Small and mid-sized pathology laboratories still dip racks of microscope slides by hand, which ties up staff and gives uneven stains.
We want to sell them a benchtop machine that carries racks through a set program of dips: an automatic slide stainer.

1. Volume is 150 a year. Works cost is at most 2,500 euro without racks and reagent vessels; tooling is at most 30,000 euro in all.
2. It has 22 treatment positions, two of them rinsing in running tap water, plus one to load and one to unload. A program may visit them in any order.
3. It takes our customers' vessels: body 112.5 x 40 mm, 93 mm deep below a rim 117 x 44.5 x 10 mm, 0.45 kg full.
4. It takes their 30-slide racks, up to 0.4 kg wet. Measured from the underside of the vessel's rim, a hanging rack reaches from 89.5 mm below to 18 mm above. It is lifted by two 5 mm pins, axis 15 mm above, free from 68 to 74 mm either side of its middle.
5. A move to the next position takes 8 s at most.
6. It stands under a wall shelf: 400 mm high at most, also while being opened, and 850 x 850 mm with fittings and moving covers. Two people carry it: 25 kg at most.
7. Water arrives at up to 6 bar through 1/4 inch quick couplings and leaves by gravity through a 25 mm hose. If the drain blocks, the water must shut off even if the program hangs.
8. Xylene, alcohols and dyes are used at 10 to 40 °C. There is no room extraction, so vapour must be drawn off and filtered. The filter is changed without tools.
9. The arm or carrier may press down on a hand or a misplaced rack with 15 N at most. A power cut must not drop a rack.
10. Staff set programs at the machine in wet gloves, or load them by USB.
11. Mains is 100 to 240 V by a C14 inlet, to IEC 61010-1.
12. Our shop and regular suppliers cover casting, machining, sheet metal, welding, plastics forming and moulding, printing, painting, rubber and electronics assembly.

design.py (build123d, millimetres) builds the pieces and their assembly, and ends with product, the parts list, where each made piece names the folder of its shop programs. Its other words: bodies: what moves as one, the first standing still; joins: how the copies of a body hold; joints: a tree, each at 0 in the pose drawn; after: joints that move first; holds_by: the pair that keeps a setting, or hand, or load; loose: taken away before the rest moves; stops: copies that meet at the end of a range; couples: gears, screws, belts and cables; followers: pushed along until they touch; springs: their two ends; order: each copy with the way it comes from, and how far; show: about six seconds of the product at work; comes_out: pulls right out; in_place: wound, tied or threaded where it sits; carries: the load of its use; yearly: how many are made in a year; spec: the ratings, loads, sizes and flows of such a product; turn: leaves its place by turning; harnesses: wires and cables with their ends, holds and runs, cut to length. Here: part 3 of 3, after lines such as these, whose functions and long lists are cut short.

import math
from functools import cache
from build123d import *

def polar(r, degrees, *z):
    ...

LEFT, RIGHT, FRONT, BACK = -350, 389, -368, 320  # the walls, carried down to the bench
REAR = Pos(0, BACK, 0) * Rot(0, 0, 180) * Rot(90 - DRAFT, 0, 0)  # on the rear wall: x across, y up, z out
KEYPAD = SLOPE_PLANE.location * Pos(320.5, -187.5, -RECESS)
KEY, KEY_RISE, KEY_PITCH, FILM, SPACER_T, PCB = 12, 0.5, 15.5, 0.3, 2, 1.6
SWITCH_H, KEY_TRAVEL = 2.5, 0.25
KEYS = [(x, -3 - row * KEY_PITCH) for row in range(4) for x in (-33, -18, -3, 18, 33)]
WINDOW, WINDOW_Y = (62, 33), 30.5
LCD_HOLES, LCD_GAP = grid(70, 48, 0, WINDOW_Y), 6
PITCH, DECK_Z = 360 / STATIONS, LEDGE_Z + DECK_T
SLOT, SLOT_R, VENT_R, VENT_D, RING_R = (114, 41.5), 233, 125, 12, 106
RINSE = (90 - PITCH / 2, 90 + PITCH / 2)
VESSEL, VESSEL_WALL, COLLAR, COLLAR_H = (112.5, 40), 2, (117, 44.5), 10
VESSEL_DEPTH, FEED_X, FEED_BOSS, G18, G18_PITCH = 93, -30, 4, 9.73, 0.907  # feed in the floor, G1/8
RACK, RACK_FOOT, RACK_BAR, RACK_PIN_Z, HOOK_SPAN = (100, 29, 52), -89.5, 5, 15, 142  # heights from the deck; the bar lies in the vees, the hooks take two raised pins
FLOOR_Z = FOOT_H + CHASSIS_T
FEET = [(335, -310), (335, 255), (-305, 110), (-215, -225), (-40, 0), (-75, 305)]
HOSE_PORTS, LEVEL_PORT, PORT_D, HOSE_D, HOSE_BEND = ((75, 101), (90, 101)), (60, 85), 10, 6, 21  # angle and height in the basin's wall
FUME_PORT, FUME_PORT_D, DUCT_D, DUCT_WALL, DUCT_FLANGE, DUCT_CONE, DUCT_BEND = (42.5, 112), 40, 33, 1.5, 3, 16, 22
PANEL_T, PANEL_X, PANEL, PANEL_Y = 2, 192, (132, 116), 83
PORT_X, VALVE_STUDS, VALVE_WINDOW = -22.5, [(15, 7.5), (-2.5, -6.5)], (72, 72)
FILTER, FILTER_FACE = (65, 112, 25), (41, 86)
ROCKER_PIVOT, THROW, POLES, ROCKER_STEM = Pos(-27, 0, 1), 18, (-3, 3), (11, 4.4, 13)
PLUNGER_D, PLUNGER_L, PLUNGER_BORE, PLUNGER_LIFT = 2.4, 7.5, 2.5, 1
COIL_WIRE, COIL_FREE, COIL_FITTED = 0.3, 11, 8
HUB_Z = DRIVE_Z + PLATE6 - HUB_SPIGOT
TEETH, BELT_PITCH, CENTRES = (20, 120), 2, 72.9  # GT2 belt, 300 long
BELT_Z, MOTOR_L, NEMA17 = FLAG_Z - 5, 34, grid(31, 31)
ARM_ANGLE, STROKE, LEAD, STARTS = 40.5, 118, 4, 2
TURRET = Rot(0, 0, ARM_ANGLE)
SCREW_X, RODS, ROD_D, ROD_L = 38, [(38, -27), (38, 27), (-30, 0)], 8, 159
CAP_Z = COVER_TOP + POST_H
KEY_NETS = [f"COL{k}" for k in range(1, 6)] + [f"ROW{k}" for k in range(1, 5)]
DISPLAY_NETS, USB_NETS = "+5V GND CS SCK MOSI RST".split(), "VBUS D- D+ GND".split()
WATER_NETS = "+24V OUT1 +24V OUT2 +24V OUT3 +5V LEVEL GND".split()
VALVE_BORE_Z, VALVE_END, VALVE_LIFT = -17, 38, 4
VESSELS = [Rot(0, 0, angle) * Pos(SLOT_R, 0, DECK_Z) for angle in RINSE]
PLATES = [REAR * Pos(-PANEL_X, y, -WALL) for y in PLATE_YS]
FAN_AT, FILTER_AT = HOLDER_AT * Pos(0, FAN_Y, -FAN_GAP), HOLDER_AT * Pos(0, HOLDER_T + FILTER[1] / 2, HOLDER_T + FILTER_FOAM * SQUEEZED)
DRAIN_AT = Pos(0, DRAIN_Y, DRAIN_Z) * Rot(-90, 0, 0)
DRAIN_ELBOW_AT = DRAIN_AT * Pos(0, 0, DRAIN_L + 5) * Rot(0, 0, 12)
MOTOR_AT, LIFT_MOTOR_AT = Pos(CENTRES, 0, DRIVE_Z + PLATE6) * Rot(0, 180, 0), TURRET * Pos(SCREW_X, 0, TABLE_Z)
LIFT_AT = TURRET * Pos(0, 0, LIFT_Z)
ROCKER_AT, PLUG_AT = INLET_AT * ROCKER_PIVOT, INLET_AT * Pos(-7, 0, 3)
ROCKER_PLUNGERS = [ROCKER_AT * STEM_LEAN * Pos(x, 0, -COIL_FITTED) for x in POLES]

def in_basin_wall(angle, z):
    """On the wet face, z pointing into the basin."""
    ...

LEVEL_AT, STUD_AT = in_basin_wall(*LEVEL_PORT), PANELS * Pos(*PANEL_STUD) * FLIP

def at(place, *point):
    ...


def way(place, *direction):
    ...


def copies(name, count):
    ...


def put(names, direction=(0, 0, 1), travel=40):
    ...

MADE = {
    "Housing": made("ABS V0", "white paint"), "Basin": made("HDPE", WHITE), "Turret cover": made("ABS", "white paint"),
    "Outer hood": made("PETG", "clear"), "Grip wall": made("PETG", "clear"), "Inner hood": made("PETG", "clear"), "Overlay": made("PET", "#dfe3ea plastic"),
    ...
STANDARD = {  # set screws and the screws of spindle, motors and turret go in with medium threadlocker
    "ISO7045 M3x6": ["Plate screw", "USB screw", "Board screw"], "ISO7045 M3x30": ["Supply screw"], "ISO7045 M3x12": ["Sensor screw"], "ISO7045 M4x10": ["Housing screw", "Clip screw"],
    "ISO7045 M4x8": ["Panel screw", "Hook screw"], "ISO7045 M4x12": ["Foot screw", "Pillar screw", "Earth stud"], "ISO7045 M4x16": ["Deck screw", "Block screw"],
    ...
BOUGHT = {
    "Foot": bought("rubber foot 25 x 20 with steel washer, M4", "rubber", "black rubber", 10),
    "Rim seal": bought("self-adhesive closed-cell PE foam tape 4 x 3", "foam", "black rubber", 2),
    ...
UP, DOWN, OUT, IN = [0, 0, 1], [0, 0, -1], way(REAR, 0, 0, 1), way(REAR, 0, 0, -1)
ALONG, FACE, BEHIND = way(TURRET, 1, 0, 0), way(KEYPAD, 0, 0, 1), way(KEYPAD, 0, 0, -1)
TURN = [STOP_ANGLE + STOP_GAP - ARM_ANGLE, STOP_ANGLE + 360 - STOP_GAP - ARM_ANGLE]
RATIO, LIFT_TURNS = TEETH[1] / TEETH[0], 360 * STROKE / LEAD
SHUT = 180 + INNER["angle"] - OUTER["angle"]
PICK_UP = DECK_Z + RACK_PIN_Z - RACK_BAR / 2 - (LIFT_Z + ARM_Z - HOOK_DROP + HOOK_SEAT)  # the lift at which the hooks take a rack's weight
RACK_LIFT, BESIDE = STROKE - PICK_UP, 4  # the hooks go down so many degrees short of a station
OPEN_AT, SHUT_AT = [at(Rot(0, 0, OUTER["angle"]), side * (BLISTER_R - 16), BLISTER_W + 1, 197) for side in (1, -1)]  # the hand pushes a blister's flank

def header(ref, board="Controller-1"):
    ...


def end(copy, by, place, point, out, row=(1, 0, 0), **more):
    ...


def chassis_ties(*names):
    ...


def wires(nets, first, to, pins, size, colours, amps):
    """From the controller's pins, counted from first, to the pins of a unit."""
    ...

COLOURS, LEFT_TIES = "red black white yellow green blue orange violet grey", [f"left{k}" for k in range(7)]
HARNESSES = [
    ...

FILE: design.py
    {"name": "Water and fan", "after": "Duct nut-4",
     "ends": {"ctl": header("J4"), **{f"unit{k + 1}": end(f"Valve-{k + 1}", "lead", p, (-12, 0, -40), (-1, 0, 0), (0, 1, 0)) for k, p in enumerate(PLATES)}, "unit3": end("Fan-1", "lead", FAN_AT, (10, -28.8, -30), (0, -1, 0)),
              "level": end("Level switch-1", "lead", LEVEL_AT, (0, 0, -11), DOWN)},
     "holds": {**chassis_ties("right0", "right1", "right2", "sump"), "rear": {"at": polar(350, 42, FLOOR_Z + 10), "along": polar(1, 132, 0)}},
     "runs": [["ctl", 120, "right0", 90, "right1", 92, "right2", 60, "rear", 105, "unit1"], ["rear", 80, "unit2"], ["rear", 70, "unit3"], ["rear", 76, "sump", 95, "level"]],
     "wires": [wire for k in range(3) for wire in wires(WATER_NETS[2 * k:], 2 * k + 1, f"unit{k + 1}", (1, 2), "AWG24", COLOURS, 0.17)]
     + wires(WATER_NETS[6:], 7, "level", (1, 2, 3), "AWG26 flex", "red green blue", 0.02)},
    {"name": "Keys", "after": "Board screw-1", "ends": {"ctl": header("J5"), "keys": header("J1", "Key board-1")},  # keys and display have slack for lifting the housing over the turret
     "runs": [{"via": ["ctl", 420, [362, -150, 100], [362, -50, 110], [348, -50, 75], [345, -230, 55], "keys"], "cover": "braid"}], "wires": wires(KEY_NETS, 1, "keys", range(1, 10), "AWG26 flex", COLOURS, 0.01)},
    {"name": "Display", "after": "Board screw-1", "ends": {"ctl": header("J6"), "display": end("Display-1", "JST PH 6", KEYPAD, (0, WINDOW_Y + 15, -LCD_GAP - PCB - 6), DOWN)},
     "runs": [{"via": ["ctl", 420, [335, -150, 105], [335, -30, 115], [325, -30, 80], [315, -170, 70], "display"], "cover": "braid"}], "wires": wires(DISPLAY_NETS, 1, "display", range(1, 7), "AWG26 flex", COLOURS, 0.06)},
    {"name": "Cord", "ends": {"plug": end("Inlet-1", "C13", PLUG_AT, (0, 0, 39), UP, drawn="Cord plug-1"), "wall": {"by": "open", "at": [-PANEL_X, BACK + 190, 4], "out": [0, -1, 0]}},
     "runs": [["plug", 180, "wall"]], "cables": [{"kind": "mains cable 3x0.75", "d": 6, "from": "plug", "to": "wall", "amps": 0.6}]},
]

HOOD_RUBS = ["weight", ["Outer hood-1", "Housing-1"], ["Outer hood-1", "Hood washer-1"]]
HOOD_CURVE = [[0, 4.5], [3, 3.5], [SHUT, 3.5]]  # the rim bears 14.8 N of the hood's 18.3
CLICKS = [[f"Rocker plunger-{k}", f"Contact blade-{k}"] for k in (1, 2)]
ACTS = [
    {"act": "plug in the water", "mate": "quick coupling insert 1/4 inch", "grip": "Water coupling-1", "at": at(PLATES[0], PORT_X, 0, 36), "hold": "Housing-1", "by": ["bought latch"], "curve": [[0, 0], [8, 12], [14, 20], [15, 5]], "source": "usual for its kind"},
    {"act": "switch on", "joint": "switch", "from": 0, "to": THROW, "grip": "Rocker-1", "at": at(ROCKER_AT, 0, 8, 4.8), "hold": "Housing-1", "by": [*copies("Rocker spring", 2), *CLICKS], "curve": [[0, 4.8], [5.5, 4.5], [9, 0.9], [12.5, -2.5], [17.5, -2.9], [THROW, 4]], "source": "worked"},
    {"act": "swing the hood open", "joint": "hood", "from": SHUT, "to": 0, "grip": "Outer hood-1", "at": OPEN_AT, "hold": "Housing-1", "by": HOOD_RUBS, "curve": [[SHUT - a, f] for a, f in HOOD_CURVE], "source": "worked"},
    {"act": "lift a full vessel from its slot", "mate": "reagent vessel", "at": polar(SLOT_R, -90 - PITCH / 2, DECK_Z + COLLAR_H / 2), "hold": "Deck-1", "by": ["weight"], "curve": [[0, 4.5], [VESSEL_DEPTH, 4.5]], "source": "worked"},
    {"act": "lift a rack from its vessel", "joint": "rack.slide", "from": 0, "to": RACK_LIFT, "grip": "Slide rack-1", "at": at(VESSELS[1], HOOK_SPAN / 2 - 7, 0, RACK_PIN_Z), "hold": "Housing-1", "by": ["weight"], "curve": [[0, 0.3], [RACK_LIFT, 0.3]], "source": "worked"},  # 30 slides add 1.5 N
    {"act": "swing the hood shut", "joint": "hood", "from": 0, "to": SHUT, "grip": "Outer hood-1", "at": SHUT_AT, "hold": "Housing-1", "by": HOOD_RUBS, "curve": HOOD_CURVE, "source": "worked"},
    {"act": "key press", "joint": "key 5", "from": 0, "to": KEY_TRAVEL, "grip": "Key button-5", "at": at(KEYPAD, *KEYS[4], PCB + SWITCH_H), "hold": "Housing-1", "by": ["bought metal dome, under the overlay"], "curve": [[0, 0.5], [0.15, 3.3], [0.22, 2.9], [KEY_TRAVEL, 4.4]], "source": "usual for its kind"},  # the finger presses the overlay over the button
    {"act": "draw the filter out", "joint": "filter", "from": 0, "to": 115, "grip": "Filter-1", "at": at(FILTER_AT, 0, FILTER[1] / 2 - 4, FILTER[2] / 2), "hold": "Housing-1", "by": ["weight", ["Filter gasket-1", "Filter-1"]], "curve": [[0, 18], [10, 15], [100, 4], [105, 1.2], [115, 1.2]], "source": "worked"},
]

product = {
    "name": "Rotary slide stainer",
    "yearly": 150,
    "pieces": {
        **{name: {"folder": name.lower().replace(" ", "_"), **piece} for name, piece in MADE.items()},
        **{name: {"bought": size} for size, names in STANDARD.items() for name in names},
        **BOUGHT,
    },
    "bodies": {
        "base": ["Chassis-1"],
        "turret": ["Spindle-1", *copies("Bearing inner", 2), "Circlip-1", "Flag-1", "Large pulley-1", "Large set screw-1", "Turntable-1", "Stop pin-1", *copies("Turntable screw", 4),
                   "Lift motor-1", *copies("Lift motor screw", 4), *copies("Guide rod", 3), *copies("Rod screw", 3), "Top plate-1", *copies("Top screw", 3), *copies("Nut guide", 2), "Cover pin-1",
                   "Lift sensor-1", "Sensor screw-2", "Turret cover-1", "Pivot post-1", *copies("Hood washer", 2), "Cap-1", "Cap washer-1", "Cap screw-1", "Cap plug-1"],  # the hood washers are free to turn on the post
        "arm": ["Carriage-1", "Target screw-1", *copies("Linear bush", 4), "Lead nut-1", "Arm-1", *copies("Arm screw", 2), "Hook bracket-1", *copies("Hook screw", 2)],
        "turn shaft": ["Turn shaft-1", "Small pulley-1", "Small set screw-1"], "lead screw": ["Lead screw-1"],
        "outer hood": ["Outer hood-1", *copies("Grip wall", 2)], "inner hood": ["Inner hood-1"], "rocker": ["Rocker-1", *copies("Rocker spring", 2)], "fan rotor": ["Fan rotor-1"], "filter": ["Filter-1"], "rack": ["Slide rack-1"],
        **{f"pole {k + 1}": [name] for k, name in enumerate(copies("Rocker plunger", 2))},
        "plunger 1": ["Valve plunger-1"], "plunger 2": ["Valve plunger-2"], **{f"key {k + 1}": [name] for k, name in enumerate(copies("Key button", len(KEYS)))},
    },
    "joins": [
        *[[name, "Chassis-1", "glue"] for name in copies("Basin bumper", 2) + copies("High bumper", 2)], *[[name, "Housing-1", "glue"] for name in ["Key board-1", "Rim seal-1", *copies("Wall block", 3)]],
        ["Key spacer-1", "Key board-1", "glue"], ["Overlay-1", "Key spacer-1", "glue"], ["Flag-1", "Spindle-1", "glue"], *[[name, "Carriage-1", "glue"] for name in copies("Linear bush", 4)],
        *[[name, "Outer hood-1", "glue"] for name in copies("Grip wall", 2)],
        ["Drain socket-1", "Basin-1", "weld"], ["Stop pin-1", "Turntable-1", "press"], ["Cap plug-1", "Cap-1", "press"], *[[name, "Basin-1", "snap"] for name in ["Duct grommet-1", *copies("Hose grommet", 2)]],
        ["Cover pin-1", "Top plate-1", "press"], ["Filter gasket-1", "Filter holder-1", "glue"], ["Carriage-1", "Lead nut-1", "rests"], *[[name, "Top plate-1", "glue"] for name in copies("Nut guide", 2)],
        *[[name, "Hub-1", "press"] for name in copies("Bearing outer", 2)], *[[name, "Spindle-1", "glue"] for name in copies("Bearing inner", 2)],
        # clinch nuts and studs are pressed in until the sheet flows into their grooves, which are left out
        *[[name, "Power panel-1", "press"] for name in ["Panel stud-1", *copies("Inlet nut", 2), *copies("Housing nut", 8)[:4]]],
        *[[name, "Water panel-1", "press"] for name in copies("Plate nut", 8) + copies("Housing nut", 8)[4:]],
        *[[name, "Filter holder-1", "press"] for name in copies("Holder stud", 6)], *[[name, "Deck-1", "press"] for name in copies("Clip nut", 3)],
        *[[name, "Key board-1", "solder"] for name in copies("Key switch", len(KEYS))],
        ["Cord plug-1", "Inlet-1", "press"],  # only its contacts hold it, and it pulls out by hand
        *[[hose, f"{end}-{k}", "press"] for k, hose in ((1, "Short hose-1"), (2, "Long hose-1")) for end in ("Valve", "Feed elbow")],  # gripped by push-in collets
    ],
    "joints": [
        {"name": "turn motor", "type": "hinge", "on": "base", "moves": "turn shaft", "at": [CENTRES, 0, BELT_Z], "axis": UP, "range": [RATIO * a for a in TURN], "after": {"lift motor": LIFT_TURNS}},
        {"name": "turn", "type": "hinge", "on": "base", "moves": "turret", "at": [0, 0, HUB_Z], "axis": UP, "range": TURN},
        {"name": "lift motor", "type": "hinge", "on": "turret", "moves": "lead screw", "at": at(LIFT_MOTOR_AT, 0, 0, 0), "axis": DOWN, "range": [0, LIFT_TURNS]},
        {"name": "lift", "type": "slide", "on": "turret", "moves": "arm", "at": at(LIFT_AT, SCREW_X, 0, 0), "axis": UP, "range": [0, STROKE]},
        {"name": "hood", "type": "hinge", "on": "base", "moves": "outer hood", "at": [0, 0, CAP_Z], "axis": UP},
        {"name": "rear hood", "type": "hinge", "on": "base", "moves": "inner hood", "at": [0, 0, CAP_Z], "axis": UP},
        {"name": "switch", "type": "hinge", "on": "base", "moves": "rocker", "at": at(ROCKER_AT, 0, 0, 0), "axis": way(REAR, -1, 0, 0), "range": [0, THROW], "holds_by": CLICKS[0]},
        *[{"name": f"pole {k + 1}", "type": "slide", "on": "rocker", "moves": f"pole {k + 1}", "at": at(p, 0, 0, 0), "axis": way(p, 0, 0, 1), "range": [0, PLUNGER_LIFT]} for k, p in enumerate(ROCKER_PLUNGERS)],
        {"name": "fan", "type": "hinge", "on": "base", "moves": "fan rotor", "at": at(FAN_AT, 0, 0, 0), "axis": OUT},
        {"name": "filter", "type": "slide", "on": "base", "moves": "filter", "at": at(FAN_AT, 0, 0, 15), "axis": way(REAR, 0, 1, 0), "range": [0, 115], "loose": True},
        {"name": "rack", "type": "turn-slide", "on": "base", "moves": "rack", "at": [0, 0, DECK_Z], "axis": UP, "range": {"slide": [0, RACK_LIFT], "turn": [-PITCH, 0]}, "after": {"rack.slide": RACK_LIFT}, "comes_out": True, "holds_by": "hand"},
        *[{"name": f"valve {k + 1}", "type": "slide", "on": "base", "moves": f"plunger {k + 1}", "at": at(p, 0, 0, -25), "axis": IN, "range": [0, VALVE_LIFT + 1]} for k, p in enumerate(PLATES)],
        *[{"name": f"key {k + 1}", "type": "slide", "on": "base", "moves": f"key {k + 1}", "at": at(KEYPAD, *key, PCB), "axis": BEHIND, "range": [0, KEY_TRAVEL]} for k, key in enumerate(KEYS)],
    ],
    "couples": [
        {"follows": "turn", "drive": "turn motor", "between": ["Large pulley-1", "Small pulley-1"], "belt": "Belt-1", "ratio": 1 / RATIO},
        {"follows": "lift", "drive": "lift motor", "ratio": LEAD / 360, "starts": STARTS, "between": ["Lead nut-1", "Lead screw-1"]},
    ],
    "followers": [{"joint": f"pole {k + 1}", "between": pair, "toward": -1} for k, pair in enumerate(CLICKS)],
    "springs": [{"copy": f"Rocker spring-{k + 1}", "from": [f"pole {k + 1}", at(p, 0, 0, 0)], "to": ["rocker", at(p, 0, 0, COIL_FITTED)]} for k, p in enumerate(ROCKER_PLUNGERS)],
    "stops": [
        *[{"joint": "switch", "at": a, "between": ["Rocker-1", "Inlet-1"]} for a in (0, THROW)],
        *[{"joint": "turn", "at": a, "between": ["Stop pin-1", "Turret ring-1"]} for a in TURN],
        {"joint": "lift", "at": 0, "between": ["Carriage-1", "Turntable-1"]}, {"joint": "lift", "at": STROKE, "between": ["Carriage-1", "Top plate-1"]},
    ],
    "order": [
        {"put": ["Chassis-1"]}, put(copies("Foot", len(FEET)), DOWN), put(copies("Foot screw", len(FEET)), DOWN), put(copies("Basin bumper", 2) + copies("High bumper", 2)),
        put("Hatch-1", DOWN), put(copies("Hatch screw", 2), DOWN), put("Splash wall-1"), put(copies("Splash screw", 2)),
        put(copies("Low pillar", 4)), put(copies("Pillar screw", 4), DOWN),
        {"group": "drive", "steps": [
            {"put": ["Drive plate-1"]}, put("Hub-1"), put(copies("Hub screw", 4)), put(["Bearing outer-2", "Bearing inner-2"]), put(["Bearing outer-1", "Bearing inner-1"], DOWN),
            put("Spindle-1", UP, 90), {"put": ["Circlip-1"], "in_place": "opened"}, put("Home sensor-1", DOWN), put("Sensor screw-1", DOWN),
            put("Flag-1", DOWN), put("Large pulley-1", DOWN), put("Large set screw-1", ALONG), put(["Turn motor-1", "Turn shaft-1"]), put(copies("Motor washer", 4), DOWN), put(copies("Turn motor screw", 4), DOWN),
            put("Small pulley-1", DOWN), put("Small set screw-1", (-1, 0, 0), 8), {"put": ["Belt-1"], "in_place": "wound"}]},  # the endless belt is slipped over the pulleys
        put("@drive", UP, 60), put(copies("High pillar", 4)), put(copies("Basin washer", 4)),
        {"group": "table", "steps": [
            {"put": ["Turntable-1"]}, put("Stop pin-1"), put(copies("Guide rod", 3)), put(copies("Rod screw", 3), DOWN), put(["Lift motor-1", "Lead screw-1"], DOWN, 160), put(copies("Lift motor screw", 4))]},
        put("@table", UP, 60), put(copies("Turntable screw", 4)), put("Lead nut-1", UP, 150),
        {"group": "carriage", "steps": [{"put": ["Carriage-1"]}, put(copies("Linear bush", 2), DOWN), put(copies("Linear bush", 4)[2:]), put("Target screw-1", way(TURRET, -1, 0, 0))]},
        put("@carriage", UP, 170),
        {"group": "top", "steps": [{"put": ["Top plate-1"]}, put("Cover pin-1"), put("Lift sensor-1", DOWN), put("Sensor screw-2", DOWN)]},
        put("@top"), put(copies("Top screw", 3)), put(copies("Nut guide", 2), UP, 170),
        put(copies("Supply spacer", 4)), put("Power supply-1"), put(copies("Supply washer", 4), DOWN), put(copies("Supply screw", 4), DOWN), put("Earth stud-1", DOWN), put("Earth washer-1"), put("Earth nut-1"),
        put(copies("Board standoff", 4)), put("Controller-1"), put(copies("Board screw", 4)),
        {"group": "power panel", "steps": [{"put": ["Power panel-1"]}, put(copies("Housing nut", 8)[:4] + copies("Inlet nut", 2), IN), put("Panel stud-1", OUT), put("Earth washer-2", IN), put("Earth nut-2", IN)]},
        {"group": "water panel", "steps": [{"put": ["Water panel-1"]}, put(copies("Housing nut", 8)[4:] + copies("Plate nut", 8), IN)]},
        put("@power panel", OUT), put("@water panel", OUT), put(copies("Panel screw", 4), OUT), put(["Inlet-1", "Rocker-1", *copies("Rocker spring", 2), *copies("Rocker plunger", 2), *copies("Contact blade", 2)], OUT, 50), put(copies("Inlet screw", 2), OUT),
        put("USB socket-1", IN, 15), put("USB screw-1", OUT), put(copies("Valve plate", 2), OUT), put(copies("Plate screw", 8), OUT),
        put(["Valve-1", "Valve plunger-1"], IN), put(["Valve-2", "Valve plunger-2"], IN), put(copies("Valve nut", 4), OUT), put(copies("Coupling seal", 2), OUT), put(copies("Water coupling", 2), OUT),
        {"group": "basin", "steps": [
            {"put": ["Basin-1"]}, put("Drain socket-1", (0, 1, 0)), *[put(f"Hose grommet-{k + 1}", way(in_basin_wall(*port), 0, 0, 1), 20) for k, port in enumerate(HOSE_PORTS)],
            put("Duct grommet-1", way(in_basin_wall(*FUME_PORT), 0, 0, 1), 20), put("Level seal-1", way(LEVEL_AT, 0, 0, 1)), put("Level switch-1", way(LEVEL_AT, 0, 0, 1)), put("Level nut-1", way(LEVEL_AT, 0, 0, -1))]},
        put("@basin", UP, 320), put(copies("Deck spacer", 4)),
        {"put": ["Short hose-1", "Long hose-1"], "in_place": "threaded"},  # pushed into the valves and tried for leaks while all is open; the free ends reach up through the deck's slots
        {"group": "holder", "steps": [
            {"put": ["Filter holder-1"]}, put(copies("Holder stud", 6), OUT), put("Filter gasket-1", way(REAR, 0, 1, 0), 110), put("Fan gasket-1", IN), put(["Fan-1", "Fan rotor-1"], IN),
            *[{"put": copies("Holder nut", 6)[k:k + 2], "path": [way(REAR, 0, 0, -7), way(REAR, side, 0, 0)]} for k, side in ((2, -20), (4, 20))], put("Fan gasket-2", IN)]},
        put("Fume duct-1", way(in_basin_wall(*FUME_PORT), 0, 0, -1), 15), put("@holder", OUT, 60), put(copies("Holder nut", 2), IN, 10),
        *[{"put": copies("Duct screw", 4)[k::2], "path": [way(REAR, 0, 0, -16), way(REAR, 0, side, 0), way(REAR, -60, 0, 0), way(REAR, 0, 100, 0)]} for k, side in ((1, -8), (0, 8))],
        *[{"put": copies("Duct nut", 4)[k:k + 2], "path": [way(REAR, 0, 0, 7), way(REAR, side, 0, 0)]} for k, side in ((0, -20), (2, 20))],
        {"group": "keypad", "steps": [
            {"put": ["Key board-1"]}, *[put([f"Key switch-{k + 1}", f"Key button-{k + 1}"], FACE) for k in range(len(KEYS))], put(copies("Display standoff", 4), BEHIND), put(copies("Display screw", 8)[:4], FACE), put("Display-1", BEHIND),
            put(copies("Display screw", 8)[4:], BEHIND), put("Key spacer-1", FACE), put("Overlay-1", FACE)]},
        {"group": "housing", "steps": [{"put": ["Housing-1"]}, put("@keypad", FACE), put(["Rim seal-1", *copies("Wall block", 3)], DOWN)]},
        put("@housing", UP, 330), put(copies("Housing screw", 8), OUT), put(copies("Block screw", 3), DOWN),
        {"group": "deck", "steps": [{"put": ["Deck-1"]}, put(copies("Clip nut", 3), DOWN)]}, put("@deck", UP, 200), put("Turret ring-1", UP, 200), put(copies("Deck screw", 4)),
        *[step for k in (1, 2) for step in ({"group": f"rinse {k}", "steps": [{"put": [f"Rinse vessel-{k}"]}, put(f"Feed elbow-{k}", DOWN)]}, put(f"@rinse {k}", UP, 140))],
        put(copies("Clip spacer", 3)), put(["Vessel clip-1", *copies("End clip", 2)]), put(copies("Clip screw", 3)),
        put("Turret cover-1", UP, 190), put("Arm-1", ALONG), put(copies("Arm screw", 2), ALONG),
        put("Hook bracket-1", way(TURRET, 0, -1, 0), 20), put(copies("Hook screw", 2), way(TURRET, 0, -1, 0), 20),
        put("Slide rack-1", UP, 110), put("Pivot post-1"), put("Inner hood-1", UP, 200), put("Hood washer-1"), {"group": "hood half", "steps": [{"put": ["Outer hood-1"]}, put(copies("Grip wall", 2), DOWN)]}, put("@hood half", UP, 200), put("Hood washer-2"), put("Cap-1"), put("Cap washer-1"), put("Cap screw-1"), put("Cap plug-1"),
        put("Drain elbow-1", (0, 1, 0)), put("Filter-1", way(REAR, 0, 1, 0), 120), put("Cord plug-1", OUT),
    ],
    "show": [
        {"move": {"turn motor": RATIO * (RINSE[1] - ARM_ANGLE)}, "seconds": 0.9}, {"move": {"lift motor": 360 * PICK_UP / LEAD}, "seconds": 0.2},
        {"move": {"lift motor": LIFT_TURNS, "rack.slide": RACK_LIFT}, "seconds": 2}, {"move": {"turn motor": RATIO * (RINSE[0] - ARM_ANGLE), "rack.turn": -PITCH}, "seconds": 0.6},
        {"move": {"lift motor": 360 * PICK_UP / LEAD, "rack.slide": 0}, "seconds": 2}, {"move": {"lift motor": 0}, "seconds": 0.2},
        {"move": {"turn motor": RATIO * (RINSE[0] - BESIDE - ARM_ANGLE), "hood": SHUT}, "seconds": 1},
    ],
    "harnesses": HARNESSES,
    "spec": {
        "size": [737, 752, 358], "grams": 20000, "volts": 230, "watts": 50, "acts": ACTS, "mates": [["Slide rack-1", "slide slot"]],
        "wetted": ["Rinse vessel-1", "Rinse vessel-2", "Deck-1", "Hook bracket-1", "Basin-1", "Drain socket-1", "Drain elbow-1", "Short hose-1", "Long hose-1", "Level switch-1", "Level seal-1", "Slide rack-1",
                   "Fume duct-1", "Duct grommet-1", *copies("Feed elbow", 2), *copies("Hose grommet", 2)], "meets": ["water", "ethanol", "xylene"], "range_c": [10, 40],
        "work": [{"drive": "lift motor", "by": "motor", "out": "lift", "travel": STROKE, "newtons": 10, "rated": 60}, {"drive": "turn motor", "by": "motor", "out": "turn", "travel": 360 - PITCH, "newtons": 300, "rated": 130}],  # rated: each motor's running torque in N mm at its driver's set current
        "flows": [*[{"of": "water", "bar": 6, "in": at(p, PORT_X, 0, 30), "out": at(v, FEED_X, 0, -VESSEL_DEPTH - 2), "open": {f"valve {k + 1}": VALVE_LIFT + 1}, "shut": {f"valve {k + 1}": 0}, "bore": 3} for k, (p, v) in enumerate(zip(PLATES, VESSELS))],
                  {"of": "water", "bar": 0, "in": at(DRAIN_AT, 0, 0, -3), "out": at(DRAIN_ELBOW_AT, 34, 0, 30), "bore": 16}],
    },
    "carries": [{"on": ["Hook bracket-1"], "newtons": 5}, {"on": ["Deck-1"], "newtons": 100}],
}
